We inspect tunnels, boilers and substations, run our own machines and pay for their repairs.
We need a caged inspection drone that maps and films indoors, with a dock where it lands and charges unattended.

1. We need 100 sets a year. This is a premium tool: time out of service costs us more than the purchase, but the pieces that break must be cheap to replace.
2. The drone must fly level through a hatch 450 mm square.
3. It must carry 0.3 kg of extra sensors. With these and its lights on it must stay up for 8 minutes and land with a tenth of its charge left.
4. It must map its surroundings in 3D in the dark, all round and to at least 30 m, film ahead at a wide angle, and give at least 10,000 lm of light.
5. It maps at 2 m/s and travels at 5 m/s. Hitting a wall at 2 m/s must do no damage. A hit at 5 m/s must not bring it down.
6. It must land by itself from up to 60 mm off centre, at any heading, and charge from 10 to 90 % in under 30 minutes.
7. The dock takes 230 V through a C14 inlet, at most 600 W, and joins our network through an RJ45 socket.
8. The dock may take up 700 mm square and 350 mm of height. Dock and drone together must weigh under 15 kg.
9. Floors are dusty, and the drone may come back dripping.
10. One must be able to cut the drone's drive power by hand without reaching past a rotor, on the dock too.
11. Our crews change the battery without tools. They change propellers, motors and cage pieces with hand tools and no soldering.
12. The maker is a small-series workshop. It can't carry injection moulds at this volume and doesn't work carbon fibre.

The designer's answer:

**What the hatch, the payload and the wall ask for**

1. *Envelope.* The cage is 379 mm across and 337 mm high, which leaves 35 mm a side in the hatch.
2. *Lift.* The mass allowance is 1.8 kg for the drone and 9.5 kg for the dock. Adding up the pieces gives nearer 2.0 kg for the drone without its wires, so I size the lift for 2.3 kg with payload: 2.3 x 9.81 = 22.6 N.
3. *Bumps.* At 2 m/s, 2.3 kg carries 4.6 J; at 5 m/s it carries 29 J. The cage must absorb this before anything reaches a blade.

**Lift inside a 379 mm circle**

4. *Four coaxial pairs.* Four large single rotors that just touch inside the cage would be about 150 mm across. They would cut about 20 mm into each corner of a body 84 mm square, against about 3 mm for the coaxial pairs, and crowd its boards. Four single 127 mm rotors fit, but the estimated 46 A of hover current with payload would be 11.5 A a motor, over the 10 A rating. Eight motors take about 6 A each.
5. *Torque.* Hover with payload takes 46 x 15.2 / 8 = 87 W a motor on average. If three quarters of it reach the shaft, at about 19,000 rpm, that is 65 W / 1,990 rad/s = 0.033 N m of the rated 0.04. At the 5 s limit of 100 A in all and about 25,000 rpm, it is 0.054 N m of the 0.11 peak. Thrust is estimated at 25 N steady and 38 N for 5 s.
6. *Smaller lower propellers.* The arms rise by 7 degrees, so the lower rotors lean out toward the ribs. A 114 mm propeller passes about 8 mm from the nearest rib; a 127 mm one would leave about 2. The upper ones are 127 mm.

**A cage that springs before it reaches the blades**

7. *Glass-epoxy ribs and hoop.* Per mm3, the laminate stores 350² / (2 x 20,000) = 3.1 mJ before it breaks. Aluminium 7075 stores 503² / (2 x 71,700) = 1.8 mJ before it takes a set. The ribs are 3.2 mm thick and 6 mm deep at the waist, and 7 mm on the four diagonals beside the rotors.
8. *Eight ribs.* Sixteen would guard better against thin pipes, but would leave at most 68 mm between neighbours, and the 72 mm battery could no longer come out level. With eight, the gap is 137 mm at the waist.
9. *Sliding spars.* A 2 mm spar of 7075 ties each arm to the cage. It slides 4 mm into the arm before it stops, so ribs and hoop spring first.

**A tower for scanner, boards and battery**

10. *Layout.* The body is 84 mm square. The scanner is on top, the boards lie under, between and above two 7075 plates, and the battery is below. The upper blades pass through open corners in the body, which also let the cooling air out.
11. *Battery.* Four silicon-carbon cells hold 9.6 Ah. At 55 A with payload and lamps, 0.9 x 9.6 / 55 x 60 = 9.4 minutes. Graphite cells of this size hold about 6.5 Ah and would give 6.4. The pack slides to the rear on a pinched latch, then out between two ribs.
12. *Light.* Two modules of 7,500 lm sit beside the camera, with their fins in the rotors' draught. Windows pass 90 %, and the modules dim to about 85 % in a 25 C room: 11,500 lm. The camera tilts 10 degrees each way, set by hand and clamped by friction.
13. *Power cut.* The button stands 66 mm above the waist, higher than every rotor. It opens the pack's output. Charging has its own path to the cells, so the button also works on the dock.
14. *Wiring.* Motor leads end in bullet plugs inside the pod, and six phase wires run beside each spar. Clips keep the leads that pass the open corners away from the blades.

**Centring the drone without a drive in the dock**

15. *Funnel and cone.* Motorised centring bars would work, but add drives that dust can stop. A fixed funnel brings the drone within 52 mm of the middle. There its 39 mm foot is over an acetal cone of 23 degrees, whose slope of 0.42 beats a friction of 0.35. A socket then centres it to 0.3 mm.
16. *Contacts.* Two rings under the drone meet four sprung pins at any heading. Two 15 A pins a ring carry the 20 A charge. The pins push up with 8 N, against at least 17 N of weight.
17. *Dust and water.* Cooling air enters through slotted panels with filter mats, sealed to the skin. The rotors' wash enters unfiltered, through the bowl's holes. A tray under the bowl drains through the base.

**How 100 sets are made**

- Arms, body shells, clips, struts, battery case and front bar: sintered PA12, which needs no tools and allows wire ways and snap teeth.
- Dock skins, window frames and drip tray: vacuum-formed ABS, routed. Their walls need draft.
- Ribs and hoop: routed from bare laminate at a board house.
- Spars and centre plates: laser-cut 7075. Louvres and mains cover: laser-cut and folded 5052.
- Bowl floor: spun 5052, then drilled. Hubs and contact cup: turned, then milled or drilled.
- Bought: motors, propellers, scanner, cameras, controllers, cells, lamps, supply, charger, fans and connectors.

**Assembly and service**

1. Fit motors, leads and spar to each arm, and close the pod.
2. Screw the bottom hub to the battery bay. Join the arms to the lower plate, solder the phase wires, and lower this frame into the bay.
3. Add the upper boards, mid shell, scanner, head and lid.
4. Fit hoop, front bar, struts and ribs, then the top hub, both hub caps and the lower head. Propellers and battery go in last, between the ribs.
5. Build the dock's electrics on the base plate, add louvres and plinth, then lower the shell over them. Tray, funnel and bowl floor follow through its mouth.

A motor comes out after its propeller and the lower pod cup, which two screws hold. A rib is held by screws and by a cap at each hub; the lower cap is reached with the lower head off.

**Check against the brief**

The model still lacks what this list calls for: bumpers, a larger funnel, the sensors' brackets, coated boards, a splash guard, a fuse in the dock's rear panel and a quicker way to the drone's boards.

- Hatch: met without bumpers, 379 x 337 mm; with them, to be tested.
- Payload: missed. The sensors can't be fixed to the drone until the buyer names them, since their brackets depend on their size, screw holes and view. The lift is to be tested: I estimate 25 N of thrust against 22.6 N; the margin is only a tenth, and the wires, brackets and bumpers, not yet weighed, take part of it. If they pass 0.24 kg, the drone needs more thrust, and so a higher current limit, with cells and motors that bear it.
- Time aloft: 9.4 minutes worked out; to be tested.
- Mapping: the scanner is rated for 360 degrees and 40 m. It leans 30 degrees to the rear, so it looks higher ahead than behind, and the ribs cast narrow shadows. Turning and moving must fill these gaps; to be tested.
- Filming: met; the lens is rated for 155 degrees, though hood, bumpers and front ribs may trim the edges of its view. The clear angle must be worked out once the bumpers are drawn.
- Light: 11,500 lm worked out; to be tested.
- Speed: to be tested. With payload, the steady thrust leaves √(25² - 22.6²) = 10.7 N to push the drone along.
- Bumps at 2 and 5 m/s: missed. I estimate first damage near 1 m/s in line with an arm, where the spar stops hard, and somewhat higher elsewhere. Broken ribs should be cheap, but to change one, both hub caps and the lower head must come off. Before release the cage needs soft, removable bumpers round its waist, open at camera and lamps and thin enough to leave flying room in the hatch, and the dock a wider and higher funnel to guide them. A wall test must then show that the drone takes 4.6 J unharmed and 29 J without coming down.
- Landing: to be tested, with the bumpers and their funnel. If the motors are cut at once on a sticky cone, the drone can tip onto its ribs. The flight controller therefore holds it level while the thrust fades, and frees a drone that still sticks with a short rotor pulse.
- Charging: 0.8 x 9.6 / 20 = 23 minutes at full current. The current may fall before 90 %, so this is to be tested.
- Mains and network: met by the C14 inlet and the RJ45 socket; charger and dock board take 16.5 A x 24 V = 396 W from the supply. It would have to waste a third of its intake to draw 600 W, and its kind wastes about a tenth.
- Dock size: met, 605 mm square and 303 mm high with its feet, which leaves 95 mm of width and 47 mm of height for the larger funnel.
- Mass: met, 11.3 kg by allowance and about 12 kg by the pieces; of the 15 kg allowed, 3 are left for wires, bumpers and the larger funnel.
- Dust and drips: to be tested. The motors have only their bearing shields, and water can enter the body through its open corners. All the drone's boards, the pack's included, must therefore be coated against water before assembly, with their contacts masked, and each solder joint once it is made; the model doesn't call for this yet. The rotors' wash can carry drops over the tray's rim, so the dock's board needs the same coat, and the supply's open vents a splash guard.
- Power cut: met. The button stands about 35 mm over the highest spinner nut, and on the dock the charge goes to the cells alone.
- Repairs: met for battery, propellers, motors and cage; spare motors are supplied with their plugs soldered on. The boards need the ribs off, and the fuse on the dock's board needs the bowl floor, funnel and tray out. This costs time out of service and stays open: the fuse must move to the rear panel, and the boards need a quicker way in.
- Maker's limits: met; no piece made for this product is injection-moulded or of carbon fibre.
- Cost: not costed. Ribs, hoop pieces, clips and propellers must be priced before release, to show that what breaks is cheap to replace.

design.py (build123d, millimetres) builds the pieces and their assembly, and ends with product, the parts list, where each made piece names the folder of its shop programs. Its other words: bodies: what moves as one, the first standing still; joins: how the copies of a body hold; joints: a tree, each at 0 in the pose drawn; after: joints that move first; holds_by: the pair that keeps a setting, or hand, or load; stops: copies that meet at the end of a range; followers: pushed along until they touch; cables: drawn only; order: each copy with the way it comes from, and how far; show: about six seconds of the product at work; comes_out: pulls right out; limbs: a latch, tab or flap that bends as part of its piece; yearly: how many are made in a year; spec: the ratings, loads, sizes and flows of such a product; drives: what moves each axis; tools: tool points with their payload; balances: it walks, flies, swims or balances. Part 1 of 5:

FILE: design.py
"""Caged coaxial inspection drone, hovering over its charging dock."""

import math
from functools import cache

from build123d import *


UP = (Align.CENTER, Align.CENTER, Align.MIN)
DOWN = (Align.CENTER, Align.CENTER, Align.MAX)
OUT = (Align.MIN, Align.CENTER, Align.CENTER)
FLIP = Rot(180, 0, 0)
ALONG_X, ALONG_Y = Rot(0, 90, 0), Rot(-90, 0, 0)

# Screw holes
PILOT, CLEAR_2, CLEAR_3, CLEAR_4, CLEAR_5 = 1.7, 2.4, 3.4, 4.5, 5.5  # pilot of the 2.2 thread-forming screw, clearance for it and for M2 (ISO 273 medium), then M3 to M5
INSERT_D, CLINCH_HOLE = 4, 5.4
TAPPING_HEADS = {2.2: (4.2, 1.83), 3.5: (6.6, 2.9)}  # diameter, height
WASHER = (3.2, 7, 0.5)  # ISO 7089 M3
PITCHES = {2: 0.4, 3: 0.5, 4: 0.7, 5: 0.8, 8: 1, 12: 1, 24: 1}
NUTS = {3: (5.5, 2.4), 4: (7, 3.2)}  # ISO 4032: across flats, height
WAVE_WASHERS = {2: (2.2, 5, 0.5), 4: (4.3, 9, 0.5)}  # DIN 137: bore, outside, fitted height
SUNK_HEAD = 6.72  # ISO 10642 M3
PLAY = 0.2  # between sintered pieces and what they hold
LEAD_IN = 0.4  # chamfer at the mouth of slots, forks and bores
EDGE_BREAK = 0.3  # milled on what is too large to tumble: the louvres' slots and the bowl floor

# ---- Drone. Its origin is the middle of the waist hoop; the camera looks toward -y.
CAGE_R, HOOP_W, HOOP_T = 189.5, 7.5, 1.6
HOOP_SCREW_R, HOOP_END, HOOP_SCREW_Y = 185.7, 4.2, 8.2  # end and screw of a segment, from the rib's plane
RIB_R, RIB_W, RIB_EYE = 186.25, 4.5, 3.2
RIB_T, RIB_DEEP, UPPER_TAPER, LOWER_TAPER = 3.2, 1.5, (1, 1, 1, 0), (1, 1, 0, 0)  # taper: the share of that depth at each knot of a bow
# The four strut ribs stand nearest to the blade tips. They swell outward along the waist to the cage's radius
RIB_SWELL, SWELL_FADE = CAGE_R - RIB_R - RIB_W / 2, (1, 0.75, 0)  # fade: the share left at start, middle and end of a bow's first arc
RIB_UPPER = [(RIB_R, 36), (168, 85), (100, 141), (17, 180.75)]  # the middle line is a chain of tangent arcs
RIB_LOWER = [(RIB_R, -40), (173, -72), (120, -108.5), (17, -125)]
RIB_SCREW_R, RIB_SCREW_Z, FRONT_SCREW_Z = 185.2, 5.5, (15.5, -19)
RIB_TIP_R, RIB_HOOK, HOOK_RELIEF = 6, (3, 1), 0.5  # the hook that the hub's cap catches, and the radius of the router's relief at its foot
RIBS, RIB_SLOT = 8, RIB_T + PLAY  # it takes laminate of IPC-4101 thickness class C
HUB_R, HUB_T, HUB_BORE, HUB_SCREW_R = 16, 6.5, 6, 13
CAP_RIM_T, CAP_DOME_R, CAP_H = 1.5, 10.6, 4
TOP_HUB_Z, BOTTOM_HUB_Z = RIB_UPPER[-1][1] + RIB_W / 2, RIB_LOWER[-1][1] - RIB_W / 2  # faces that the caps lie on
CLIP_IN, CLIP_W, CLIP_Z, CLIP_WING = 179, 8, (-6.5, 10.5), (11, 5.5)
SCREW_BOSS = (2.6, 2.1)  # radius and height: it gives a fork's cross screw two diameters of thread, and hides its tip
RIB_SEAT = 3.4  # from a fork's middle to the sunk seat of a rib's screw
STRUT_Z, STRUT_EYE, STRUT_T, BUFFER_T, STRUT_PAD_X = 62, 6.5, 3.5, 1.5, 42.2
STRUT_X = STRUT_PAD_X + BUFFER_T + STRUT_T / 2
STRUT_ALONG = 0.42  # where on the rib's last arc the strut's fork sits
STRUT_JAW, STRUT_FLARE = 5, (17, 13)  # radius of the fork; length and height of the web that blends a leg into it

# Arms rise outward, so that the rotor axes lean in; the wheelbase is met at the tips of the lower rotors
WHEELBASE, DIHEDRAL, POD_Z, ROTOR_TIP = 238, 7, -12.5, 41
POD_R = WHEELBASE / 2 - ROTOR_TIP * math.sin(math.radians(DIHEDRAL))
ARM_AZIMUTHS = (315, 45, 135, 225)
ARM = Pos(POD_R, 0, POD_Z) * Rot(0, -DIHEDRAL, 0)  # x runs out along the arm, z along the rotor axes
ARM_ROWS = [(-90, 18, 19, 4.5), (-62, 18, 19, 4.5), (-30, 15.5, 17, 4.5), (-12, 21, 24, 4.5)]  # x, width, height, corner
ARM_BLENDS = (  # into the fuselage, and into the pod
    [(-72.5, 33, 30, 12), (-63, 22, 23, 7), (-50, 16.4, 17.6, 4.5)],
    [(-32, 15, 16.5, 4.5), (-22, 19.5, 20.5, 6.5), (-12, 29, 28, 10)],
)
BLEND_END = [(-66, -15), (-70, -4), (-60, 13)]  # x, z of an arc on which the blend stops, in an edge blunt enough to sinter
POD_D, POD_H, POD_MOUTH, POD_FLOOR, MOTOR_Z = 40, 39, 29.6, 2.5, 7.5
POD_SCREWS, POD_SCREW_Z, POD_SEAM_R, SPOT_FACE = [(8.7, 15), (8.7, -15)], -11, 20.6, 0.5
POD_SPIGOT, POD_PLAY = (3.8, 1.2), 0.4  # round each pod screw; the play of spigots and screws takes up the scatter of two sintered pieces
POD_SCREW_HOLE = 2.2 + POD_PLAY
SPAR_X, SPAR_T, SPAR_IN_H, SPAR_OUT_H, SPAR_SCREW_X = (-70, 66.5), 2, 10, 13, 61
SPAR_STROKE = 4  # in a bump the cage springs, and a spar slides so far into its arm before it stops, short of the blades
ROOT_R, ROOT_SCREWS = 31, [(36, 9.5), (36, -9.5)]
ROOT_FIX_R, ROOT_PEG_R, ROOT_PEG = 36.5, 43, (2.8, 1.4)  # a screw and two pegs hold an arm while the frame is wired
WIRE_WAY = (2.2, 6.2, 13)  # channel on each side of the spar: from y, to y, height. The lamp's and the camera's flat plugs pass it on edge
# Each motor's three leads go through a slot in its floor, and end in bullet plugs that snap into a comb on the floor's back
LEAD_SLOT, LEAD_SLOT_X = (20, 4.6), 13.5
BULLET_D, BULLET_L, BULLET_X, BULLET_Y, BULLET_Z = 3, 14, -8.5, 7.6, 2.2
TOOTH_T, TOOTH_W, TOOTH_BARB, TOOTH_TIP_Z = 0.9, 2.6, 0.3, 0.8
BULLET_YS = [BULLET_Y + k * (BULLET_D + TOOTH_T) for k in (-1, 0, 1)]

# Motor 2205, 2300 rpm/V, with 16 x 19 M3 mounting; propellers on an M5 shaft, 5 inch on the upper motors
BELL_D, MOTOR_H, MOTOR_BASE_D, MOTOR_BASE_T, STATOR_D, STATOR_H, MOTOR_STUD = 27.9, 17.2, 25.6, 3, 22, 5, 13
MOTOR_HOLES = [(8, 0), (-8, 0), (0, 9.5), (0, -9.5)]
MOTOR_CLOCK, BEARING, BEARING_Z = 45, (3, 8, 3), (1.5, 11.2)
PROP_D, PROP_HUB_D, PROP_HUB_H, SPINNER_D, SPINNER_H = 127, 13, 6.5, 10, 13
BLADE_ROWS = [(5, 7, 36, 2.2), (15, 11.5, 31, 1.7), (30, 14, 24, 1.4), (47, 13.5, 19, 1.1), (64, 11, 16, 0.9)]  # radius, chord, pitch angle, thickness
# The lower rotors lean out toward the ribs, and take 4.5 inch propellers, which leave the cage room to spring
LOWER_PROP_D, LOWER_BLADE_ROWS = 114, [(5, 7, 36, 2.2), (14, 11.5, 34, 1.7), (27, 14, 28, 1.4), (42, 13.5, 23, 1.1), (57.5, 11, 18, 0.9)]
LOWER_PHASE = 65

# Fuselage
BODY_W, CROWN_R, FACET_R, BODY_CORNER, SKIN = 84, 200, 230, 15, 1.5
BAY_Z, BAY_FLOOR, BAY_SEAMS, WAIST_Z, NECK_Z, LIP = -119, 3, (-112, -105), -20, 46, 3
FLOOR_RIB = (2, 7.5)  # width and height of the ribs that carry a landing from the lower head's rim to the walls
WINDOW_FRONT, WINDOW_SIDE, WINDOW_Z, WINDOW_CORNER = 15, 9, (-7, 39), 7
WINDOW_SILL = 1  # thickness of the ledge inside each window, over the upper centre plate
FACET_BLEND, LID_EDGE, BEZEL = 8, 1, (27.5, 1)  # bezel: radius and height of the ring round the dome
LIDAR_TILT, BROW, ROOF_R = 30, (-19.2, 108.7), 95  # brow: the edge between the front facet and the arched, sloping top
ROOF = Pos(0, *BROW) * Rot(-LIDAR_TILT, 0, 0) * Pos(0, 36.5, 0)  # on the top face, on the lidar's axis
LID_SEAT, LID_PAD, LID_SCREWS = -7.6, 2.6, [(x, y) for x in (-36.2, 36.2) for y in (-10, 16)]
LIDAR_W, LIDAR_H, LIDAR_BLOCK, DOME_R, LIDAR_HOLES, LIDAR_THREAD = 65, 60, 20.5, 22.5, (48, 36), 6
LIDAR_COLLAR = 29.5
LIDAR = ROOF * Pos(0, 0, -8 - LIDAR_BLOCK)
# Behind the head, a cowl covers the lidar's angled M12 plug, lets the cooling air in and carries the power button
LIDAR_PORT = LIDAR * Pos(0, LIDAR_W / 2, LIDAR_BLOCK / 2) * ALONG_Y  # z points out of the lidar's rear face
PORT_D, PORT_L, PORT_PLUG_D, PORT_PLUG_Z, PORT_OUTLET = 12, 8, 14, (2, 28), (10, 20.5, 16)  # outlet: diameter, place along the plug, length
COWL_W, COWL_Y, COWL_Z, COWL_CORNER, COWL_TOP, COWL_NOTCH = 56, 62, (30, 66), 8, 2, (15, 30.5)  # notch in the mid shell: width, foot
BUTTON_AT, BUTTON_D, BUTTON_PITCH, BUTTON_THREAD_L, BUTTON_L, BUTTON_TRAVEL, BUTTON_NUT = (-17, 51.5), 12, 0.75, 12, 23, 1.5, (14, 3)
HEAD_R, HEAD_Z, HEAD_FLOOR, HEAD_TAPER, HEAD_SCREW_R, HEAD_SCREW_Z = 25.5, -150, 2.5, (6, 8), 20.5, -124.5
HEAD_WALL, HEAD_EDGE, HEAD_KNEE = 1.3, 3, 14  # radii at the foot and at the top of the taper
RINGS, RING_T = {"inner": (6.5, 10.5), "outer": (12.5, 16.5)}, 1
CHARGE_PLUG = Rot(0, 0, 247.5) * Pos(20.4, 0, -134)  # between two ribs, reaching up into the bay's floor
# Two 3.5 mm bullet plugs carry the charge. Plus has its pin on the side where minus has its socket, so that they can't be swapped
CHARGE_PLUG_D, CHARGE_PLUG_L, CHARGE_PITCH = 5, 17, 5.2
CHARGE_POLES = [CHARGE_PLUG * Pos(0, side * CHARGE_PITCH / 2, 0) for side in (1, -1)]
CHARGE_WAY, CHARGE_SEAT_X, CHARGE_SEAT = (7.2, 11.2), 1.4, (2.8, 10)  # opening in the bay's floor; face, thickness and height of the plugs' seat

# Frame and boards
PLATE_T, LOWER_PLATE_Z, UPPER_PLATE_Z = 1.5, -32.5, -10
STACK = 30.5  # the usual M3 square of flight controllers and speed controllers
PCB_T, POWER_W, POWER_CORNER, POWER_Z, ESC_W, ESC_Z = 1.6, 54, 10, -40.1, 40, (-28, -20.4)
PHASE_PAD, PHASE_PAD_X, PHASE_PAD_YS, ESC_PAD_X = (3.6, 2.6, 0.3), 18, (2.5, 6, 9.5), 8.5
# Pairs of wire pads and terminals: x, y, direction from plus to minus, pitch
POWER_PADS = {"battery": (6, -23.5, 0, 6), "rings": (-16.5, -22.8, 180, 6)}
CHARGE_PAD, WIRE_HOLE = (-3, -23.5), 2.1  # for the lead to the pack's charging port
# Keyed sockets at the power board's edges: the edge's direction, and the place along it. The computer's has eight poles and the flight controller's six
POWER_PLUGS = {"computer": (90, 7.75), "controller": (90, -6.5), "lidar": (0, 6), "radio": (180, -6), "right lamp": (0, -5), "left lamp": (180, 5)}
# A nut fixes each upper screw to the plate. The stack is tightened through two washers and a sleeve, which leave the flight controller's grommet 0.5 of squeeze
FC_T, GROMMET, SLEEVE, CHIP_H = 1.5, (6, 8, 1.5), (3.2, 4, 4), 2.4  # grommet: waist, flange and its thickness; sleeve: bore, outside, length
SLEEVE_Z = UPPER_PLATE_Z + PLATE_T + NUTS[3][1] + WASHER[2]
FC_Z, RADIO_Z = SLEEVE_Z + (SLEEVE[2] - FC_T) / 2, SLEEVE_Z + SLEEVE[2] + WASHER[2] + 6
COMPUTER_Z = RADIO_Z + PCB_T + 8
POST_D, POST_L, POSTS = 6, 48, [(x, y) for x in (-36, 36) for y in (-12, 12)]
MOUNT_Z, MOUNT_T = UPPER_PLATE_Z + PLATE_T + POST_L, 3
DECK_T, ANTENNA, ANTENNA_AT = 1.5, (9, 0.6, 34), (13, -33.5, 60.5)
# The button's lead and the lidar's supply lead pass the open corner windows. Clips under the deck keep them out of the blades
SIGNAL_LEAD_D, LEAD_THROAT, BUTTON_LEAD_Z = 1.6, 1.1, 36.5
LEAD_CLIPS = {"front": Pos(-13, -26.5, BUTTON_LEAD_Z) * Rot(0, 0, 25), "rear": Pos(-14.5, 21.5, BUTTON_LEAD_Z) * Rot(0, 0, -30), "lidar": Pos(23, 20.5, 27) * Rot(0, 0, 35)}
# Fans: side, thickness, flange, hole pitch, hole, bore, hub
HEAD_FAN_SIZE, HEAD_FAN = (30, 10, 5, 24, 3.2, 27.6, 16), Pos(0, -2.6, MOUNT_Z + MOUNT_T)

# Battery, which slides out to the rear
PACK_W, PACK_Y, PACK_Z, PACK_WALL, PACK_CORNER, PACK_TRAVEL, PACK_ASIDE = 72, (-30, 48), (-106, -56), 1.2, 6, 72, 39
HUMP_W, HUMP_H, MONITOR_W = 40, 4, 38  # tabs and protection board lie in a hump between the lower rear rotors, whose blades pass 8 from the shoulders
PACK_LID_T, PACK_LEAD_IN = 1.5, 2  # lead-in: chamfer round the pack's front, whose wall is as thick, and flare of the bay's mouth
CELL, CELL_SWELL, CELL_TAB, CELL_TAB_X = (69, 17.2, 47), 1.5, (14, 0.4, 4), 10  # each cell may grow by 9 %
MONITOR_Z, PLUG_Z, PLUG, BLADE, BLADE_X, CHARGE_BLADE_X = -56.5, -61.5, (24, 6, 9), (1.2, 5.8, 6), 8.5, -4
SIGNAL_PIN, SIGNAL_PITCH, SIGNAL_X = (0.8, 3.8, 0.8), (3, 3), 2.5
LATCH_X, LATCH_W, LATCH_ROOT, LATCH_T, LATCH_GAP, LATCH_LIFT = 14, 24, 4, 2.9, 3.5, 4
LATCH_Z = PACK_Z[0] - LATCH_GAP - LATCH_T
LATCH_TIP, LATCH_BARB, LATCH_PLAY, SILL_Y = 58, 1.5, 0.3, 36
GRIP_Z, GRIP_HOOK = -101, (2.5, 4.5)  # the fixed tab over the latch; thickness and height of the hook on each
COMB_Z, COMB_Y, COMB_LEADS = (-100, -70), -34.5, [(-22.2, 2.4), (-25.6, 2.4), (-28.8, 1.6)]  # x and diameter of the leads that pass in front of the pack

# Front bar, lamps and camera
BAR_ANGLE, BAR_LOW, BAR_LAMP_LOW, BAR_STEP, BAR_SLOT = 39.5, -14, -26, (50, 66), (28, 62, -8, 4)  # slot: from x, to x, z, height
BAR_SCREW_ANGLES, SLOT_BEVEL = (7.4, 21, 37.5), 1.2
# The camera's lead lies along the hoop's inner edge in three hooks, and is tied to the front right spar
CAMERA_LEAD_D, HOOK_ANGLES, HOOK_W, HOOK_WALL = 2, (12, 24, 36), 4, 1.3
CAMERA_LEAD_R = CAGE_R - HOOP_W - CAMERA_LEAD_D / 2
TIE_W, TIE_T, TIE_HEAD = 2.5, 1, (3.6, 5, 4.7)
LAMP_ANGLE, LAMP_Z, LAMP_FACE, LAMP_BACK_R, LAMP_GLASS_R, LAMP_SCREW_Y = 30, -14, (45, 20), 179.5, 185, 25.5
LAMP_CORNER = 2
LAMP_GASKET_T, LAMP_PLUG, LAMP_PLUG_X = 1, (12, 3.5, 6), 34
SINK, SINK_FIN_H, SINK_PAD, SINK_PITCH, SINK_GAP, SINK_GAPS = (58, 20, 2), 15, (41, 16, 3), 4.2, 3, 10
HOOD_OUTLINE, HOOD_BACK, HOOD_BEZEL, LENS_Z = [(9, 11.5), (19.5, 3), (19.5, -7), (10, -15)], -162, 4, -2  # the lens lies 2 behind the hood's face
CAMERA_W, CAMERA_PIVOT, CAMERA_TILT, CAMERA_NOSE, CAMERA_THREAD, LENS_D = 19, (-172.5, 2.5), 10, 13.1, 4.5, 18

# ---- Dock. Its origin is the middle of the plinth's underside.
FOOT_H, FOOT_AT, HOVER_Z, CLIMB = 5, 215, 541, 100
WALL = 3  # of the three formed skins
PLINTH_HALF, PLINTH_CORNER, PLINTH_EDGE, PLINTH_OPENING = 267, 100, 9, 400
TONGUE_W, TONGUE_T, TONGUE_Z, TONGUE_X = 30, 3.4, (48, 73), 120  # they centre the shell, which stands on the plinth's rim
CREASE_Z, CREASE_HALF, CREASE_CORNER, SHELL_LEAN, CORNER_TAPER, SHELL_Z, SHELL_EDGE = 64, 302.5, 124, 13.3, 0.13, 295, 7
SHELL_MOUTH = (239.6, 101)  # half width and corner radius, under the funnel's rim
VENT_FOOT, VENT_TOP, VENT_Y, VENT_CORNERS = 187, 150, (13, 142), (9, 42)  # half widths, and heights up the wall
LIGHT_Z, LIGHT, LENS_T = 203.5, (16.5, 118), 4
STRIP, STRIP_SCREW_Y, STRIP_DEPTH, STRIP_PADS = (16, 132), 61, 14, (0, -52, 0, 4.2)
RIM_HALF, RIM_CORNER = 246, 93
# The funnel's two faces: start, pull and end of the curve, each as half width, reach into the corner and height
FUNNEL_FACE = [(213, 213.2, 178.5), (224.5, 231, 294), (238, 297, 298)]
FUNNEL_BACK = [(216, 216.2, 178), (227.3, 233, 289.2), (238.9, 295.2, 295)]
SEAT_Z, SEAT_R, SEAT_LUG = 178.5, 204, 12
WALL_HOLES, WALL_HOLE_D, WALL_HOLE_Z = 60, 17, 198
FLOOR_T, FLOOR_R, DISH_R, DISH_FLAT_R, DISH_SLOPE, FLOOR_BORE, FLOOR_HOLE_D = 1.5, 208.5, 143, 92, 18, 160, 13
FLOOR_Z = SEAT_Z + FLOOR_T
DISH_Z = FLOOR_Z - (DISH_R - DISH_FLAT_R) * math.tan(math.radians(DISH_SLOPE))
FLOOR_RINGS = [(196, 60), (176, 52), (156, 44), (128, 36), (108, 32)]  # radius, holes
SHEET, BASE_HALF, BASE_CORNER = 2, 250, 70
DECK_Z = WALL + SHEET
PILLAR_D, PILLAR_R = 16, FLOOR_RINGS[0][0]
SHIM = (5.3, 15, 2)  # picked at each lug to fill what the formed skins leave, from 0.5 to 3.5
STANDOFF_M, STANDOFF_PITCH, STANDOFF_L, STANDOFF_STUD, STANDOFF_AF, STANDOFF_DEPTH = 5, 0.8, 30, 8, 8, 10
# The drip tray lies under every hole of the bowl; its face falls from a collar under the contact cup to a gutter
TRAY_T, TRAY_Z, TRAY_BORE, GUTTER_Z = 2, SEAT_Z - WALL - SHIM[2] - STANDOFF_L, 50, 111
TRAY_FACE = [(0, 123), (30, 123), (34, 118), (125, GUTTER_Z), (150, GUTTER_Z), (182, TRAY_Z), (210, TRAY_Z), (221, 154)]
PIPE_D, PIPE_WALL, PIPE_L, PIPE_HOLE, PIPE_AT = 12, 1.5, 110, 12.2, (-138, 0)
PILLAR_L = TRAY_Z - TRAY_T - DECK_Z
LOUVRE_W, LOUVRE_START, LOUVRE_LEGS, LOUVRE_BENDS, BEND_R = 410, 220, (34, 55.7, 179), (60, 47), 2
LOUVRE_SCREWS = [(-150, 12), (150, 12)]
SLOTS, SLOT_PITCH, SLOT, SLOT_CORNER, SLOT_Y = 13, 29.5, (18.5, 98), 4.5, 78
MAT, MAT_T = (394, 120), 3
# Behind each window a formed frame closes the gap between wall and louvre, round all the slots; its lower wall is the window's sill.
# Two screws draw the louvre's top against it
REVEAL, REVEAL_Y, REVEAL_CORNER, REVEAL_DRAFT, REVEAL_EDGE = (398, 130), 82.3, 14, 18, 3  # its floor, and how far up the louvre that is centred
REVEAL_T, REVEAL_DEPTH, REVEAL_LAND, REVEAL_FLANGE, REVEAL_NOTCH = 2, 30, 8, 14, (44, 8.4)  # land: inward, flange: outward from the floor's edge; notch: for a tongue
BOSS_AT, BOSS_D, BOSS_FOOT, BOSS_PILOT = [(-100, 170), (100, 170)], 9, (24, 14), (2.7, 14)
SEAL_W, SEAL_T, SEAL_GAP = 5, 3, 2  # foam tape, drawn free: frame and louvre squeeze it by a third
# Inside the dock
CUP_R, CUP_FLANGE_T, CUP_BODY_R, CUP_BODY_H, CUP_H, CUP_SCREW_R = 92, 8, 40, 12, 35, 86
CUP_SEAT_R, CUP_SEAT_Z, CUP_MOUTH_R, CUP_SPIGOT_R = HEAD_R - HEAD_TAPER[0] + 0.3, 139, 78.5, FLOOR_BORE / 2 - 0.3
CUP_SOCKET_H, CUP_CONE, CUP_KNEE_R = 2, 23, 72  # the socket has the taper of the drone's head
SUMP_D, DRAIN_D, DRAIN_DROP, DRAIN_ANGLE = 6, 4, 6, 225
PIN_D, PIN_KNURL, PIN_L, PIN_STAND, PIN_STROKE = 4, 4.09, 12, 1.5, 2
PIN_FLANGE_D, PIN_SINK = 5, 1
SENSOR_D, SENSOR_L, SENSOR_NUT = 8, 22, (11, 3)
LANDING = CUP_SEAT_Z - HEAD_Z - HOVER_Z
COVER_T, COVER_L, COVER_LEGS, COVER_Y, COVER_SCREW_X = 1.5, 195, (16, 82, 214, 82, 16), 87.5, 75  # over the mains terminals; the dock board and its fuse lie open
CUP_PLUG_SIZE, CUP_PLUG_AT = (20, 13, 46), (4, -44)  # it parts the contact cup's leads
SUPPLY, SUPPLY_AT, SUPPLY_HOLES = (124, 225, 41), (-42, 15), (50, 150)
CHARGER, CHARGER_AT, CHARGER_HOLES = (70, 130, 38), (66, 90), (56, 110)
CONTROL, CONTROL_AT, CONTROL_HOLES, CONTROL_LIFT = (76, 110), (66, -75), (68, 102), 10
FUSE_PEG = (-4.6, -18.75, 2.4)  # place and hole of the fuse holder's peg
CONTROL_TERMINALS = {"supply": (-21, 47, 180, 5.08), "charger": (0, 47, 180, 5.08), "pins": (0, -47, 0, 5.08)}
CONTROL_PLUGS = {"enable": (20, 48), "fan": (32, 22), **{f"light {k + 1}": (32, -38 + 11 * k) for k in range(4)}, "sensor": (-32, -36), "link": (-32, -21)}
LINK, LINK_AT, LINK_HOLES, LINK_SMA = (55, 85, 24), (168, 40), (40, 70), (18, 12, 9)  # antenna socket: x, z, length
DOCK_ANTENNA_AT = (130, 205)  # along and up the right wall, over all metal
UNIT_THREAD = 4  # as deep as the supply's maker lets a screw enter
FAN_SIZE, FAN_AT = (80, 25, 4, 71.5, 4.3, 76.4, 35), (62, 90)
FAN_S, FAN_T, FAN_FLANGE, FAN_PITCH, _, FAN_BORE, _ = FAN_SIZE
EARTH_AT, PANEL_EARTH_AT, LUG_T, LOCK_WASHER = (-40, 168), (-62, 36), 0.8, (4.1, 7.6, 0.9)
INLET_AT, INLET_CUT, INLET_SCREW_Y, INLET_FLANGE = (-30, 80), (47.5, 27.5), 20, 3  # IEC 60320 C14
JACK_AT, JACK_THREAD, JACK_L, JACK_NUT = (40, 80), 24, 26, (29, 4)  # RJ45 feed-through, M24 x 1
REAR_BLANK = 5  # slots that the rear louvre gives up to its sockets


def polar(radius, angle):
    return radius * math.cos(math.radians(angle)), radius * math.sin(math.radians(angle))


def corners(size, at=(0, 0)):
    """The four corners of a hole pattern."""
    return [(at[0] + i * size[0] / 2, at[1] + j * size[1] / 2) for i in (-1, 1) for j in (-1, 1)]


def pads(port):
    """The plus and the minus pad of a pair on a board."""
    x, y, angle, pitch = port
    return [(x + dx, y + dy) for dx, dy in (polar(side * pitch / 2, angle) for side in (-1, 1))]


def turned(angle):
    return Rot(0, 0, angle)


def revolved(points):
    """A solid of revolution about z, from (radius, z) points."""
    with BuildPart() as solid:
        with BuildSketch(Plane.XZ):
            Polygon(*points, align=None)
        revolve(axis=Axis.Z)
    return solid.part


def flare(gap, height):
    """Cutter for the lead-in of a slot whose mouth lies on x = 0 and faces +x."""
    with BuildPart() as cutter:
        with BuildSketch():
            Polygon((-LEAD_IN, -gap / 2), (LEAD_IN, -gap / 2 - 2 * LEAD_IN), (LEAD_IN, gap / 2 + 2 * LEAD_IN), (-LEAD_IN, gap / 2), align=None)
        extrude(amount=height / 2, both=True)
    return cutter.part


def bore(d, depth):
    """Cutter for a blind hole with a lead-in, down from z = 0."""
    return revolved([(0, -depth), (d / 2, -depth), (d / 2, -LEAD_IN), (d / 2 + LEAD_IN, 0), (0, 0)])


def peg(d, height):
    return revolved([(0, 0), (d / 2, 0), (d / 2, height - LEAD_IN), (d / 2 - LEAD_IN, height), (0, height)])


# ================================================================ cage


def rib_arcs(knots, way):
    arcs, tangent = [], Vector(0, way)
    with BuildLine():
        for start, end in zip(knots, knots[1:]):
            arcs.append(TangentArc(start, end, tangent=tangent))
            tangent = arcs[-1] % 1
    return arcs


STRUT_AT = rib_arcs(RIB_UPPER, 1)[-1] @ STRUT_ALONG
STRUT_SLOPE = math.degrees(math.asin((rib_arcs(RIB_UPPER, 1)[-1] % STRUT_ALONG).Y))


def rib(bottom, top, bows, eyes, swell=0):
    """A flat rib: a straight from bottom to top, and from there a bow to each hub that it reaches."""
    with BuildPart() as part:
        with BuildSketch():
            with Locations((RIB_R + (swell - RIB_DEEP) / 2, (bottom + top) / 2)):
                Rectangle(RIB_W + swell + RIB_DEEP, top - bottom)
            for knots, way, taper in bows:
                for k, arc in enumerate(rib_arcs(knots, way)):
                    stations = [(arc @ t, (arc % t).rotate(Axis.Z, -way * 90), swell * share * (k == 0)) for t, share in zip((0, 0.5, 1), SWELL_FADE)]
                    outer = [point + out * (RIB_W / 2 + more) for point, out, more in stations]
                    shares = (taper[k], (taper[k] + taper[k + 1]) / 2, taper[k + 1])
                    inner = [point - out * (RIB_W / 2 + RIB_DEEP * share) for (point, out, _), share in zip(stations, shares)]
                    with BuildLine():
                        ThreePointArc(*outer)
                        Line(outer[2], inner[2])
                        ThreePointArc(*inner)
                        Line(inner[0], outer[0])
                    make_face()
                reach, z = knots[-1]
                with Locations(((RIB_TIP_R + reach + 1) / 2, z)):
                    Rectangle(reach + 1 - RIB_TIP_R, RIB_W)  # tongue in the hub's slot
                with Locations((RIB_TIP_R + RIB_HOOK[0] / 2, z + way * RIB_W / 2)):
                    Rectangle(RIB_HOOK[0], 2 * RIB_HOOK[1])
                with Locations((RIB_TIP_R + RIB_HOOK[0] + HOOK_RELIEF, z + way * RIB_W / 2)):
                    Circle(HOOK_RELIEF, mode=Mode.SUBTRACT)
            with Locations(*eyes):
                Circle(RIB_EYE)
                Circle(CLEAR_2 / 2, mode=Mode.SUBTRACT)
        extrude(amount=RIB_T)
    return part.part


BOWS = [(RIB_UPPER, 1, UPPER_TAPER), (RIB_LOWER, -1, LOWER_TAPER)]


def make_rib():
    return rib(RIB_LOWER[0][1], RIB_UPPER[0][1], BOWS, [(RIB_SCREW_R, RIB_SCREW_Z)])


def make_strut_rib():
    return rib(RIB_LOWER[0][1], RIB_UPPER[0][1], BOWS, [(RIB_SCREW_R, RIB_SCREW_Z), (STRUT_AT.X, STRUT_AT.Y)], RIB_SWELL)


def make_upper_front_rib():
    return rib(FRONT_SCREW_Z[0], RIB_UPPER[0][1], BOWS[:1], [(RIB_SCREW_R, FRONT_SCREW_Z[0])])


def make_lower_front_rib():
    return rib(RIB_LOWER[0][1], FRONT_SCREW_Z[1], BOWS[1:], [(RIB_SCREW_R, FRONT_SCREW_Z[1])])


HOOP_SCREW_ANGLE = math.degrees(math.asin(HOOP_SCREW_Y / HOOP_SCREW_R))
HOOP_ANGLES = (HOOP_SCREW_ANGLE, 45 - HOOP_SCREW_ANGLE)
FRONT_HOOP_ANGLES = (*BAR_SCREW_ANGLES, HOOP_ANGLES[1])


def hoop(start, angles):
    """An eighth of the waist hoop, from start beside the x axis to the next clip."""
    with BuildPart() as part:
        with BuildSketch():
            Circle(CAGE_R)
            Circle(CAGE_R - HOOP_W, mode=Mode.SUBTRACT)
            with Locations((0, start)):
                Rectangle(2 * CAGE_R, 2 * CAGE_R, align=Align.MIN, mode=Mode.INTERSECT)
            with Locations(turned(45) * Pos(0, -HOOP_END)):
                Rectangle(2 * CAGE_R, 2 * CAGE_R, align=(Align.MIN, Align.MAX), mode=Mode.INTERSECT)
            with Locations(*[polar(HOOP_SCREW_R, a) for a in angles]):
                Circle(CLEAR_2 / 2, mode=Mode.SUBTRACT)
        extrude(amount=HOOP_T)
    return part.part


def make_hoop_segment():
    return hoop(HOOP_END, HOOP_ANGLES)


def make_front_hoop_segment():
    return hoop(HOOD_OUTLINE[1][0] + PLAY, FRONT_HOOP_ANGLES)


def cross_hole(width):
    """Cutter for a thread-forming screw along z through a fork: clearance in the +z cheek, pilot in the other."""
    with BuildPart() as cutter:
        Cylinder(PILOT / 2, width + 3 * SCREW_BOSS[1])
        Cylinder(CLEAR_2 / 2, width, align=UP)
        with Locations((0, 0, width / 2)):
            Cylinder(2.3, 4, align=UP)
    return cutter.part


def screw_boss():
    with BuildPart() as boss:
        Cylinder(SCREW_BOSS[0], CLIP_W / 2 + SCREW_BOSS[1], align=DOWN)
        fillet(boss.edges().group_by(Axis.Z)[0], 0.6)
    return boss.part


def rib_socket(z):
    """Cutter for the slot and the cross screw that hold a rib on the x axis."""
    with BuildPart() as cutter:
        with Locations((RIB_SCREW_R - RIB_EYE - PLAY, 0, z)):
            Box(12, RIB_SLOT, 60, align=OUT)
        with Locations((CAGE_R - PLAY, 0, z)):
            add(flare(RIB_SLOT, 60))
        with Locations(Pos(RIB_SCREW_R, 0, z) * ALONG_Y):
            add(cross_hole(2 * RIB_SEAT))
    return cutter.part


def clip(with_spar):
    with BuildPart() as part:
        inner, low = (CLIP_IN - 9, CLIP_Z[0] - 5) if with_spar else (CLIP_IN, CLIP_Z[0])
        with BuildSketch(Plane.XZ) as side:
            Polygon((inner, low), (CAGE_R - 0.2, low), (CAGE_R - 0.2, CLIP_Z[1]), (CLIP_IN + 1.5, CLIP_Z[1]), (inner, 2.5), align=None)
            fillet(side.vertices(), 2.5)
        extrude(amount=CLIP_W / 2, both=True)
        fillet([e for f in part.faces().filter_by(Axis.Y) for e in f.edges()], 1)
        with BuildSketch(Plane.YZ.offset(CAGE_R - HOOP_W + 0.2)) as wings:
            with Locations((0, -HOOP_T / 2)):
                Rectangle(2 * CLIP_WING[0], CLIP_WING[1], align=(Align.CENTER, Align.MAX))
            fillet(wings.vertices().group_by(Axis.Y)[0], 1.5)
        extrude(amount=HOOP_W - 0.7)
        with Locations(*[(*polar(HOOP_SCREW_R, side * HOOP_SCREW_ANGLE), 0) for side in (1, -1)]):
            Cylinder(PILOT / 2, 20, mode=Mode.SUBTRACT)
        with Locations(Pos(RIB_SCREW_R, 0, RIB_SCREW_Z) * ALONG_Y, *[ARM * Pos(SPAR_SCREW_X, 0, 0) * ALONG_Y] * with_spar):
            add(screw_boss())
        add(rib_socket(RIB_SCREW_Z), mode=Mode.SUBTRACT)
        if with_spar:
            # Under its eye the rib is backed, so that a blow beside the lower rotor goes straight into the spar
            with Locations((RIB_R - RIB_W / 2 - RIB_DEEP - PLAY / 2, 0, low)):
                Box(RIB_EYE, CLIP_W / 2, RIB_SCREW_Z - RIB_EYE - PLAY - low, align=(Align.MAX, Align.CENTER, Align.MIN))
            with Locations(ARM * Pos(SPAR_X[1] + 0.1 - 10, 0, 0)):
                Box(20, SPAR_T + PLAY, 40, mode=Mode.SUBTRACT)
            with Locations(Pos(inner, 0, 0) * turned(180)):
                add(flare(SPAR_T + PLAY, 40), mode=Mode.SUBTRACT)
            with Locations(ARM * Pos(SPAR_SCREW_X, 0, 0) * ALONG_Y):
                add(cross_hole(CLIP_W), mode=Mode.SUBTRACT)
    return part.part


def make_waist_clip():
    return clip(False)


def make_spar_clip():
    return clip(True)


HUB_SCREWS = [polar(HUB_SCREW_R, 22.5 + 45 * k) for k in range(8)]


def make_pole_hub():
    """The cap's face lies on z = 0. The M2 holes take the cap's screws; in the bottom hub every second one fixes it to the bay instead."""
    with BuildPart() as hub:
        Cylinder(HUB_R, HUB_T, align=DOWN)
        Cylinder(HUB_BORE / 2, HUB_T, align=DOWN, mode=Mode.SUBTRACT)
        for width, depth, taper in ((RIB_SLOT, RIB_W, 0), (RIB_SLOT + 2 * LEAD_IN, LEAD_IN, 45)):
            with BuildSketch():
                with PolarLocations(RIB_TIP_R - PLAY + HUB_R / 2, RIBS):
                    SlotCenterToCenter(HUB_R, width)
            extrude(amount=-depth, taper=taper, mode=Mode.SUBTRACT)
        with PolarLocations(HUB_R, RIBS):
            add(flare(RIB_SLOT, 2 * RIB_W), mode=Mode.SUBTRACT)
        with Locations(*HUB_SCREWS):
            Cylinder(1, HUB_T, align=DOWN, mode=Mode.SUBTRACT)
    return hub.part


CAP_RECESS = (RIB_TIP_R + RIB_HOOK[0] + PLAY, RIB_HOOK[1] + 0.1)  # radius and depth of the room for the ribs' hooks
CAP_DOME_RADIUS = (CAP_DOME_R**2 + (CAP_H - CAP_RIM_T) ** 2) / (2 * (CAP_H - CAP_RIM_T))


def make_hub_cap():
    with BuildPart() as cap:
        with BuildSketch(Plane.XZ):
            with BuildLine():
                Polyline((0, CAP_H), (0, 0), (HUB_R, 0), (HUB_R, CAP_RIM_T), (CAP_DOME_R, CAP_RIM_T))
                TangentArc((0, CAP_H), (CAP_DOME_R, CAP_RIM_T), tangent=(1, 0))
            make_face()
        revolve(axis=Axis.Z)
        Cylinder(*CAP_RECESS, align=UP, mode=Mode.SUBTRACT)
        with Locations(*HUB_SCREWS):
            Cylinder(1.1, 3 * CAP_H, mode=Mode.SUBTRACT)
    return cap.part


FORK = Pos(STRUT_AT.X, 0, STRUT_AT.Y) * Rot(0, STRUT_SLOPE, 0)  # x runs down along the rib


def make_v_strut():
    """Two springy legs from one eye on the fuselage's side to forks on the two nearest diagonal ribs."""
    eye, slot = Vector(STRUT_X, 0, STRUT_Z), RIB_SLOT
    with BuildPart() as strut:
        for azimuth in (45, -45):
            fork = turned(azimuth) * FORK
            top = (fork * Pos(0, 0, -4)).position
            for point, size in ((eye, (STRUT_T - 0.2, 7)), (top, (3.2, 4))):
                with BuildSketch(Plane(point, (1, 0, 0), top - eye)):
                    RectangleRounded(*size, 1.3)
            loft()
            for point, length in ((top + (eye - top).normalized() * STRUT_FLARE[1], 2.8), (top, STRUT_FLARE[0])):
                with BuildSketch(Plane(point, Plane(fork).x_dir, Plane(fork).z_dir)):
                    RectangleRounded(length, 2.6, 1)
            loft()
            with BuildPart(mode=Mode.PRIVATE) as jaw:
                with Locations(Pos(0, 0, -1.2) * ALONG_Y):
                    Cylinder(STRUT_JAW, CLIP_W)
                    fillet(jaw.edges().filter_by(GeomType.CIRCLE), 1.5)
                    mouth = [(STRUT_JAW - LEAD_IN, slot / 2), (STRUT_JAW + LEAD_IN, slot / 2 + 2 * LEAD_IN)]
                    add(revolved([*[(r, -z) for r, z in mouth], *mouth[::-1]]), mode=Mode.SUBTRACT)
                with Locations(ALONG_Y):
                    add(screw_boss())
            with Locations(fork):
                add(jaw.part)
            with Locations(fork * Pos(0, 0, -RIB_EYE - PLAY)):
                Box(20, slot, 12, align=UP, mode=Mode.SUBTRACT)
            with Locations(fork * ALONG_Y):
                add(cross_hole(2 * RIB_SEAT), mode=Mode.SUBTRACT)
        with Locations(Pos(eye) * ALONG_X):
            Cylinder(STRUT_EYE, STRUT_T)
            Cylinder(CLEAR_3 / 2, 2 * STRUT_T, mode=Mode.SUBTRACT)
    return strut.part


def make_strut_buffer():
    with BuildPart() as buffer:
        Cylinder(STRUT_EYE, BUFFER_T, align=UP)
        Cylinder(CLEAR_3 / 2, BUFFER_T, align=UP, mode=Mode.SUBTRACT)
    return buffer.part


# ================================================================ arms and rotors


def make_spar():
    with BuildPart() as spar:
        with BuildSketch() as outline:
            step = POD_D / 2 + PLAY + SPAR_STROKE
            side = [(SPAR_X[0], SPAR_IN_H / 2), (step, SPAR_IN_H / 2), (step, SPAR_OUT_H / 2), (SPAR_X[1], SPAR_OUT_H / 2)]
            Polygon(*[(x, -y) for x, y in side], *side[::-1], align=None)
            chamfer(outline.vertices().group_by(Axis.X)[0], 1.5)
            with Locations((SPAR_SCREW_X, 0)):
                Circle(CLEAR_2 / 2, mode=Mode.SUBTRACT)
        extrude(amount=SPAR_T)
    return spar.part


def arm_loft(rows, room=0.0):
    with BuildPart() as beam:
        for x, width, height, corner in rows:
            with BuildSketch(Plane.YZ.offset(x)):
                RectangleRounded(width + 2 * room, height + 2 * room, corner + room)
        loft()
    return beam.part


def barrel(radius, mouth, height):
    with BuildPart() as solid:
        with BuildSketch(Plane.XZ):
            with BuildLine():
                Polyline((mouth, -height), (0, -height), (0, height), (mouth, height))
                Line((radius, -MOTOR_Z), (radius, MOTOR_Z))
                for side in (1, -1):
                    TangentArc((radius, side * MOTOR_Z), (mouth, side * height), tangent=(0, side))
            make_face()
        revolve(axis=Axis.Z)
    return solid.part


MOTOR_SEATS = [side * Pos(0, 0, MOTOR_Z) for side in (Location(), FLIP)]
FLOOR_VENT = (-12, 0)
POD_LEAD_Y = 3.2  # the lamp and camera leads leave the pod beside the spar


def plug_comb():
    """Four barbed teeth under the upper floor, and beside them a rib that backs the three plugs."""
    deck, back, width = MOTOR_Z - POD_FLOOR, BULLET_Z + BULLET_D / 2, 3 * BULLET_D + 4 * TOOTH_T
    with BuildPart() as comb:
        with BuildSketch(Plane.YZ):
            with Locations((BULLET_Y, deck)):
                Rectangle(width, deck - TOOTH_TIP_Z, align=(Align.CENTER, Align.MAX))
            with Locations(*[(y, BULLET_Z) for y in BULLET_YS]):
                Circle(BULLET_D / 2, mode=Mode.SUBTRACT)
                Rectangle(BULLET_D, deck, align=(Align.CENTER, Align.MIN), mode=Mode.SUBTRACT)
                Rectangle(BULLET_D - 2 * TOOTH_BARB, deck, mode=Mode.SUBTRACT)
        extrude(amount=-TOOTH_W)
        with Locations((0.6, BULLET_Y, back)):
            Box(1.2, width, deck - back, align=(Align.MIN, Align.CENTER, Align.MIN))
    return comb.part

@cache
def arm_body():
    """The whole arm with its motor pod, before the lower cup is parted from it."""
    level, deck = ARM.inverse(), MOTOR_Z - POD_FLOOR
    with BuildPart() as arm:
        add(arm_loft(ARM_BLENDS[0]))
        add((turned(45) * ARM).inverse() * column(BAY_Z, NECK_Z, -1.5 * PLAY), mode=Mode.SUBTRACT)
        with BuildSketch(Plane.XZ):
            with BuildLine():
                ThreePointArc(*BLEND_END)
                Polyline(BLEND_END[-1], (-POD_R, POD_D), (-POD_R, -POD_D), BLEND_END[0])
            make_face()
        extrude(amount=POD_D, both=True, mode=Mode.SUBTRACT)
        add(arm_loft(ARM_ROWS))
        add(arm_loft(ARM_BLENDS[1]))
        add(barrel(POD_D / 2, POD_MOUTH / 2 + 1.3, POD_H / 2))
        # Root, with level faces for the two centre plates
        with BuildSketch(Plane(level * Pos(0, 0, LOWER_PLATE_Z + PLATE_T))):
            with Locations(*ROOT_SCREWS):
                Circle(3.8)
            with Locations((ROOT_SCREWS[0][0], 0)):
                Rectangle(7.5, 2 * ROOT_SCREWS[0][1])
                Rectangle(20, 8)
        extrude(amount=UPPER_PLATE_Z - LOWER_PLATE_Z - PLATE_T)
        with Locations(level * Pos(0, 0, LOWER_PLATE_Z + PLATE_T)):
            Box(100, 40, 10, align=DOWN, mode=Mode.SUBTRACT)
        with Locations(level):
            Box(2 * ROOT_R, 40, 100, mode=Mode.SUBTRACT)
        with Locations(*[level * Pos(*at) for at in ROOT_SCREWS]):
            Cylinder(CLEAR_3 / 2, 100, mode=Mode.SUBTRACT)
        underside = level * Pos(0, 0, LOWER_PLATE_Z + PLATE_T) * FLIP
        with Locations(underside * Pos(ROOT_PEG_R, 0, 0), level * Pos(ROOT_PEG_R, 0, UPPER_PLATE_Z)):
            add(peg(*ROOT_PEG))
        with Locations(underside * Pos(ROOT_FIX_R, 0, 0)):
            Cylinder(PILOT / 2, 6, align=DOWN, mode=Mode.SUBTRACT)
        # Hollow pod: a well for each motor, and a room between their floors
        with BuildSketch(Plane.XY.offset(-deck)):
            Circle(POD_D / 2 - SKIN)
            with Locations(*POD_SCREWS):
                Circle(3.4, mode=Mode.SUBTRACT)
        extrude(amount=2 * deck, mode=Mode.SUBTRACT)
        for seat in MOTOR_SEATS:
            with Locations(seat):
                add(revolved([(0, 0), (POD_D / 2 - 1.7, 0), (POD_D / 2 - 2.4, 5), (POD_MOUTH / 2, 10.8), (POD_MOUTH / 2, POD_H), (0, POD_H)]) - [Pos(*at) * Cylinder(3.4, 40, mode=Mode.PRIVATE) for at in POD_SCREWS], mode=Mode.SUBTRACT)
                Cylinder(POD_MOUTH / 2, POD_H, align=UP, mode=Mode.SUBTRACT)
                Cylinder(3.5, 2 * SPOT_FACE, mode=Mode.SUBTRACT)  # clears the shaft's end
                with Locations(FLOOR_VENT):
                    Cylinder(3.4, 2 * POD_FLOOR, mode=Mode.SUBTRACT)
                with Locations(turned(MOTOR_CLOCK)):
                    with Locations(*MOTOR_HOLES):
                        Cylinder(1.6, 2 * POD_FLOOR, mode=Mode.SUBTRACT)
                        with Locations((0, 0, -POD_FLOOR)):
                            Cylinder(3.1, 2 * SPOT_FACE, mode=Mode.SUBTRACT)
        with BuildSketch():
            with Locations((LEAD_SLOT_X, 0)):
                SlotOverall(*LEAD_SLOT, rotation=90)
        extrude(amount=MOTOR_Z, both=True, mode=Mode.SUBTRACT)
        with Locations(*[floor * Pos(0, y, 0) for floor in (Location(), FLIP) for y in (0, -2 * BULLET_Y)]):
            add(plug_comb())
        # Slot for the spar, and a way for the wires on each side of it
        with Locations((SPAR_X[0] - SPAR_STROKE - 0.1, 0, 0)):
            Box(120, SPAR_T + 1.5 * PLAY, SPAR_IN_H + 1.5 * PLAY, align=OUT, mode=Mode.SUBTRACT)
            Box(4, 2 * WIRE_WAY[0] + 1, 5, align=OUT, mode=Mode.SUBTRACT)  # lets the powder out of the slot's end
        with Locations((POD_D / 2, 0, 0)):
            add(flare(SPAR_T + 1.5 * PLAY, SPAR_IN_H + 1.5 * PLAY), mode=Mode.SUBTRACT)
        for side in (1, -1):
            with BuildSketch(Plane.XZ.offset(side * (WIRE_WAY[0] + WIRE_WAY[1]) / 2)):
                half = WIRE_WAY[2] / 2
                Polygon((-95, -half), (-30, -half + 1), (-15, -deck + 0.5), (-15, deck - 0.5), (-30, half - 1), (-95, half), align=None)
            extrude(amount=(WIRE_WAY[1] - WIRE_WAY[0]) / 2, both=True, mode=Mode.SUBTRACT)
            with Locations((POD_D / 2, side * POD_LEAD_Y / 2, 0)):
                Box(8, POD_LEAD_Y + 3.2, 3.2, mode=Mode.SUBTRACT)
        with Locations(*POD_SCREWS):
            Cylinder(PILOT / 2, 6.5, align=UP, mode=Mode.SUBTRACT)
            Cylinder(POD_SCREW_HOLE / 2, POD_H, align=DOWN, mode=Mode.SUBTRACT)
        for x, y in POD_SCREWS:
            with Locations(Pos(x, y, POD_SCREW_Z) * turned(math.degrees(math.atan2(y, x)))):
                Box(8, 4.6, POD_H, align=DOWN, mode=Mode.SUBTRACT)  # a notch for the screw's head, on the underside
    return arm.part


def make_arm():
    with BuildPart() as arm:
        add(arm_body())
        Cylinder(POD_SEAM_R + PLAY, POD_H, align=DOWN, mode=Mode.SUBTRACT)
        with Locations(*[Pos(*at) * FLIP for at in POD_SCREWS]):
            add(peg(*POD_SPIGOT))
            Cylinder(PILOT / 2, POD_SPIGOT[1], align=UP, mode=Mode.SUBTRACT)
    return arm.part


def make_pod_cup():
    """It carries the lower motor. Two screws take it off, and then both motors' plugs and the upper motor's screws lie open."""
    with BuildPart() as cup:
        add(arm_body())
        Cylinder(POD_SEAM_R, POD_H, align=DOWN, mode=Mode.INTERSECT)
        with Locations(*POD_SCREWS):
            Cylinder((POD_SPIGOT[0] + POD_PLAY) / 2, POD_SPIGOT[1] + PLAY, align=DOWN, mode=Mode.SUBTRACT)
    return cup.part


TUBE_R, STATOR_Z = 5, 8.8


def make_motor_base():
    with BuildPart() as base:
        with BuildSketch():
            Circle(MOTOR_BASE_D / 2)
            with PolarLocations(MOTOR_BASE_D / 2, 4, 45):
                Circle(4.4, mode=Mode.SUBTRACT)
            with Locations(*MOTOR_HOLES):
                Circle(1.5, mode=Mode.SUBTRACT)
        extrude(amount=MOTOR_BASE_T)
        Cylinder(TUBE_R, BEARING_Z[1] + BEARING[2], align=UP)
        Cylinder(BEARING[1] / 2 - 0.7, MOTOR_H, align=UP, mode=Mode.SUBTRACT)
        Cylinder(BEARING[1] / 2, BEARING_Z[0] + BEARING[2], align=UP, mode=Mode.SUBTRACT)
        with Locations((0, 0, BEARING_Z[1])):
            Cylinder(BEARING[1] / 2, BEARING[2], align=UP, mode=Mode.SUBTRACT)
    return base.part


def make_motor_stator():
    with BuildPart() as stator:
        with Locations((0, 0, STATOR_Z)):
            Cylinder(STATOR_D / 2, STATOR_H)  # the tips of the laminated teeth
            Cylinder(STATOR_D / 2 - 1, STATOR_H + 5)  # the coils
            Cylinder(TUBE_R, MOTOR_H, mode=Mode.SUBTRACT)
            with PolarLocations(STATOR_D * 0.44, 12):
                Box(STATOR_D * 0.3, 0.9, MOTOR_H, mode=Mode.SUBTRACT)
    return stator.part


def make_motor_bearing():
    inside, outside, width = BEARING[0] / 2 + 0.02, BEARING[1] / 2, BEARING[2]
    face = [(inside, 0), (2.1, 0), (2.1, 0.3), (3.4, 0.3), (3.4, 0), (outside, 0)]
    return revolved([*face, *[(r, width - z) for r, z in face[::-1]]])


def make_motor_magnet_ring():
    with BuildPart() as ring:
        with BuildSketch(Plane.XY.offset(MOTOR_BASE_T + 0.6)):
            Circle(BELL_D / 2)
            Circle(BELL_D / 2 - 1, mode=Mode.SUBTRACT)
        extrude(amount=MOTOR_H - 2.5 - MOTOR_BASE_T - 0.6)
        with Locations((0, 0, STATOR_Z)):
            with PolarLocations(STATOR_D / 2 + 0.25, 14):
                Box(2, 4, STATOR_H + 1, align=OUT)
    return ring.part


def make_motor_bell():
    with BuildPart() as bell:
        with BuildSketch(Plane.XY.offset(MOTOR_H - 2.5)):
            Circle(BELL_D / 2)
            with PolarLocations(9, 6):
                RectangleRounded(5, 5.5, 1.2, mode=Mode.SUBTRACT)
        extrude(amount=1.5)
        chamfer(bell.edges().group_by(Axis.Z)[-1].sort_by(SortBy.LENGTH)[-1], 0.6)
        shaft, groove, top = BEARING[0] / 2, 1.15, MOTOR_H + MOTOR_STUD
        add(revolved([(0, 0.3), (shaft, 0.3), (shaft, 0.8), (groove, 0.8), (groove, 1.45), (shaft, 1.45), (shaft, 14.25), (2, 14.25), (2, 15), (5.5, 15), (5.5, MOTOR_H), (2.5, MOTOR_H), (2.5, top - 0.5), (2, top), (0, top)]))
    return bell.part


def make_motor_circlip():
    with BuildPart() as circlip:
        with BuildSketch(Plane.XY.offset(0.85)):
            Circle(3)
            Circle(1.15, mode=Mode.SUBTRACT)
            Rectangle(4, 1.9, align=(Align.MIN, Align.CENTER), mode=Mode.SUBTRACT)
        extrude(amount=0.6)
    return circlip.part


def make_motor_plug():
    """A 2 mm bullet plug in its socket, under shrink sleeves."""
    return peg(BULLET_D, BULLET_L)


def propeller(hand, diameter, rows):
    """Three blades that lift toward +z when they turn anticlockwise (hand 1) or clockwise (hand -1)."""
    with BuildPart() as blade:
        for radius, chord, pitch, thick in rows:
            with BuildSketch(Plane((radius, 0, PROP_HUB_H / 2), (0, *polar(1, hand * pitch)), (1, 0, 0))):
                with BuildLine():
                    ThreePointArc((-chord / 2, 0.15), (0, thick * 0.9), (chord / 2, 0.15))
                    Line((chord / 2, 0.15), (chord / 2, -0.25))
                    ThreePointArc((chord / 2, -0.25), (0, -thick * 0.1), (-chord / 2, -0.25))
                    Line((-chord / 2, -0.25), (-chord / 2, 0.15))
                make_face()
        loft()
        Cylinder(diameter / 2, 40, mode=Mode.INTERSECT)
    with BuildPart() as prop:
        Cylinder(PROP_HUB_D / 2, PROP_HUB_H, align=UP)
        with PolarLocations(0, 3):
            add(blade.part)
        Cylinder(2.53, 3 * PROP_HUB_H, mode=Mode.SUBTRACT)
    return prop.part


def make_propeller_ccw():
    return propeller(1, PROP_D, BLADE_ROWS)


def make_propeller_cw():
    return propeller(-1, PROP_D, BLADE_ROWS)


def make_lower_propeller_ccw():
    return propeller(1, LOWER_PROP_D, LOWER_BLADE_ROWS)


def make_lower_propeller_cw():
    return propeller(-1, LOWER_PROP_D, LOWER_BLADE_ROWS)


SPINNER_THREAD = 8


def make_spinner_nut():
    with BuildPart() as nut:
        with BuildSketch(Plane.XZ):
            with BuildLine():
                Polyline((0.8, SPINNER_H), (0, SPINNER_H), (0, SPINNER_THREAD), (2.5, SPINNER_THREAD), (2.5, 0), (SPINNER_D / 2, 0), (SPINNER_D / 2, 3))
                TangentArc((SPINNER_D / 2, 3), (0.8, SPINNER_H), tangent=(0, 1))
            make_face()
        revolve(axis=Axis.Z)
        with Locations(Pos(0, 0, 10) * ALONG_X):
            Cylinder(0.75, SPINNER_D, mode=Mode.SUBTRACT)  # for a tommy bar
    return nut.part


# ================================================================ fuselage


@cache
def body_section(inset=0.0):
    """A square with crowned sides and round corners."""
    with BuildSketch() as section:
        Rectangle(2 * BODY_W, 2 * BODY_W)
        for k in range(4):
            with Locations(turned(90 * k) * Pos(CROWN_R - BODY_W / 2, 0)):
                Circle(CROWN_R - inset, mode=Mode.INTERSECT)
        fillet(section.vertices(), BODY_CORNER - inset)
    return section.sketch


def column(low, high, inset=0.0):
    with BuildPart() as solid:
        with BuildSketch(Plane.XY.offset(low)):
            add(body_section(inset))
        extrude(amount=high - low)
    return solid.part


def arm_openings():
    opening = arm_loft(ARM_ROWS, 1.5 * PLAY)
    return [turned(a) * ARM * opening for a in ARM_AZIMUTHS]


FRAME_SCREWS = [tuple((turned(a) * Pos(*at)).position)[:2] for a in ARM_AZIMUTHS for at in ROOT_SCREWS]
STACK_SCREWS = corners((STACK, STACK))
BAY_HUB_SCREWS = [(x, -y) for x, y in HUB_SCREWS[1::2]]
HEAD_SCREWS = [polar(HEAD_SCREW_R, 22.5 + 90 * k) for k in range(4)]
SOCKET_Y, SOCKET_SCREW_X, SOCKET_EAR = -34.5, 17.5, 1.6
LATCH_SILL = LATCH_Z - LATCH_PLAY
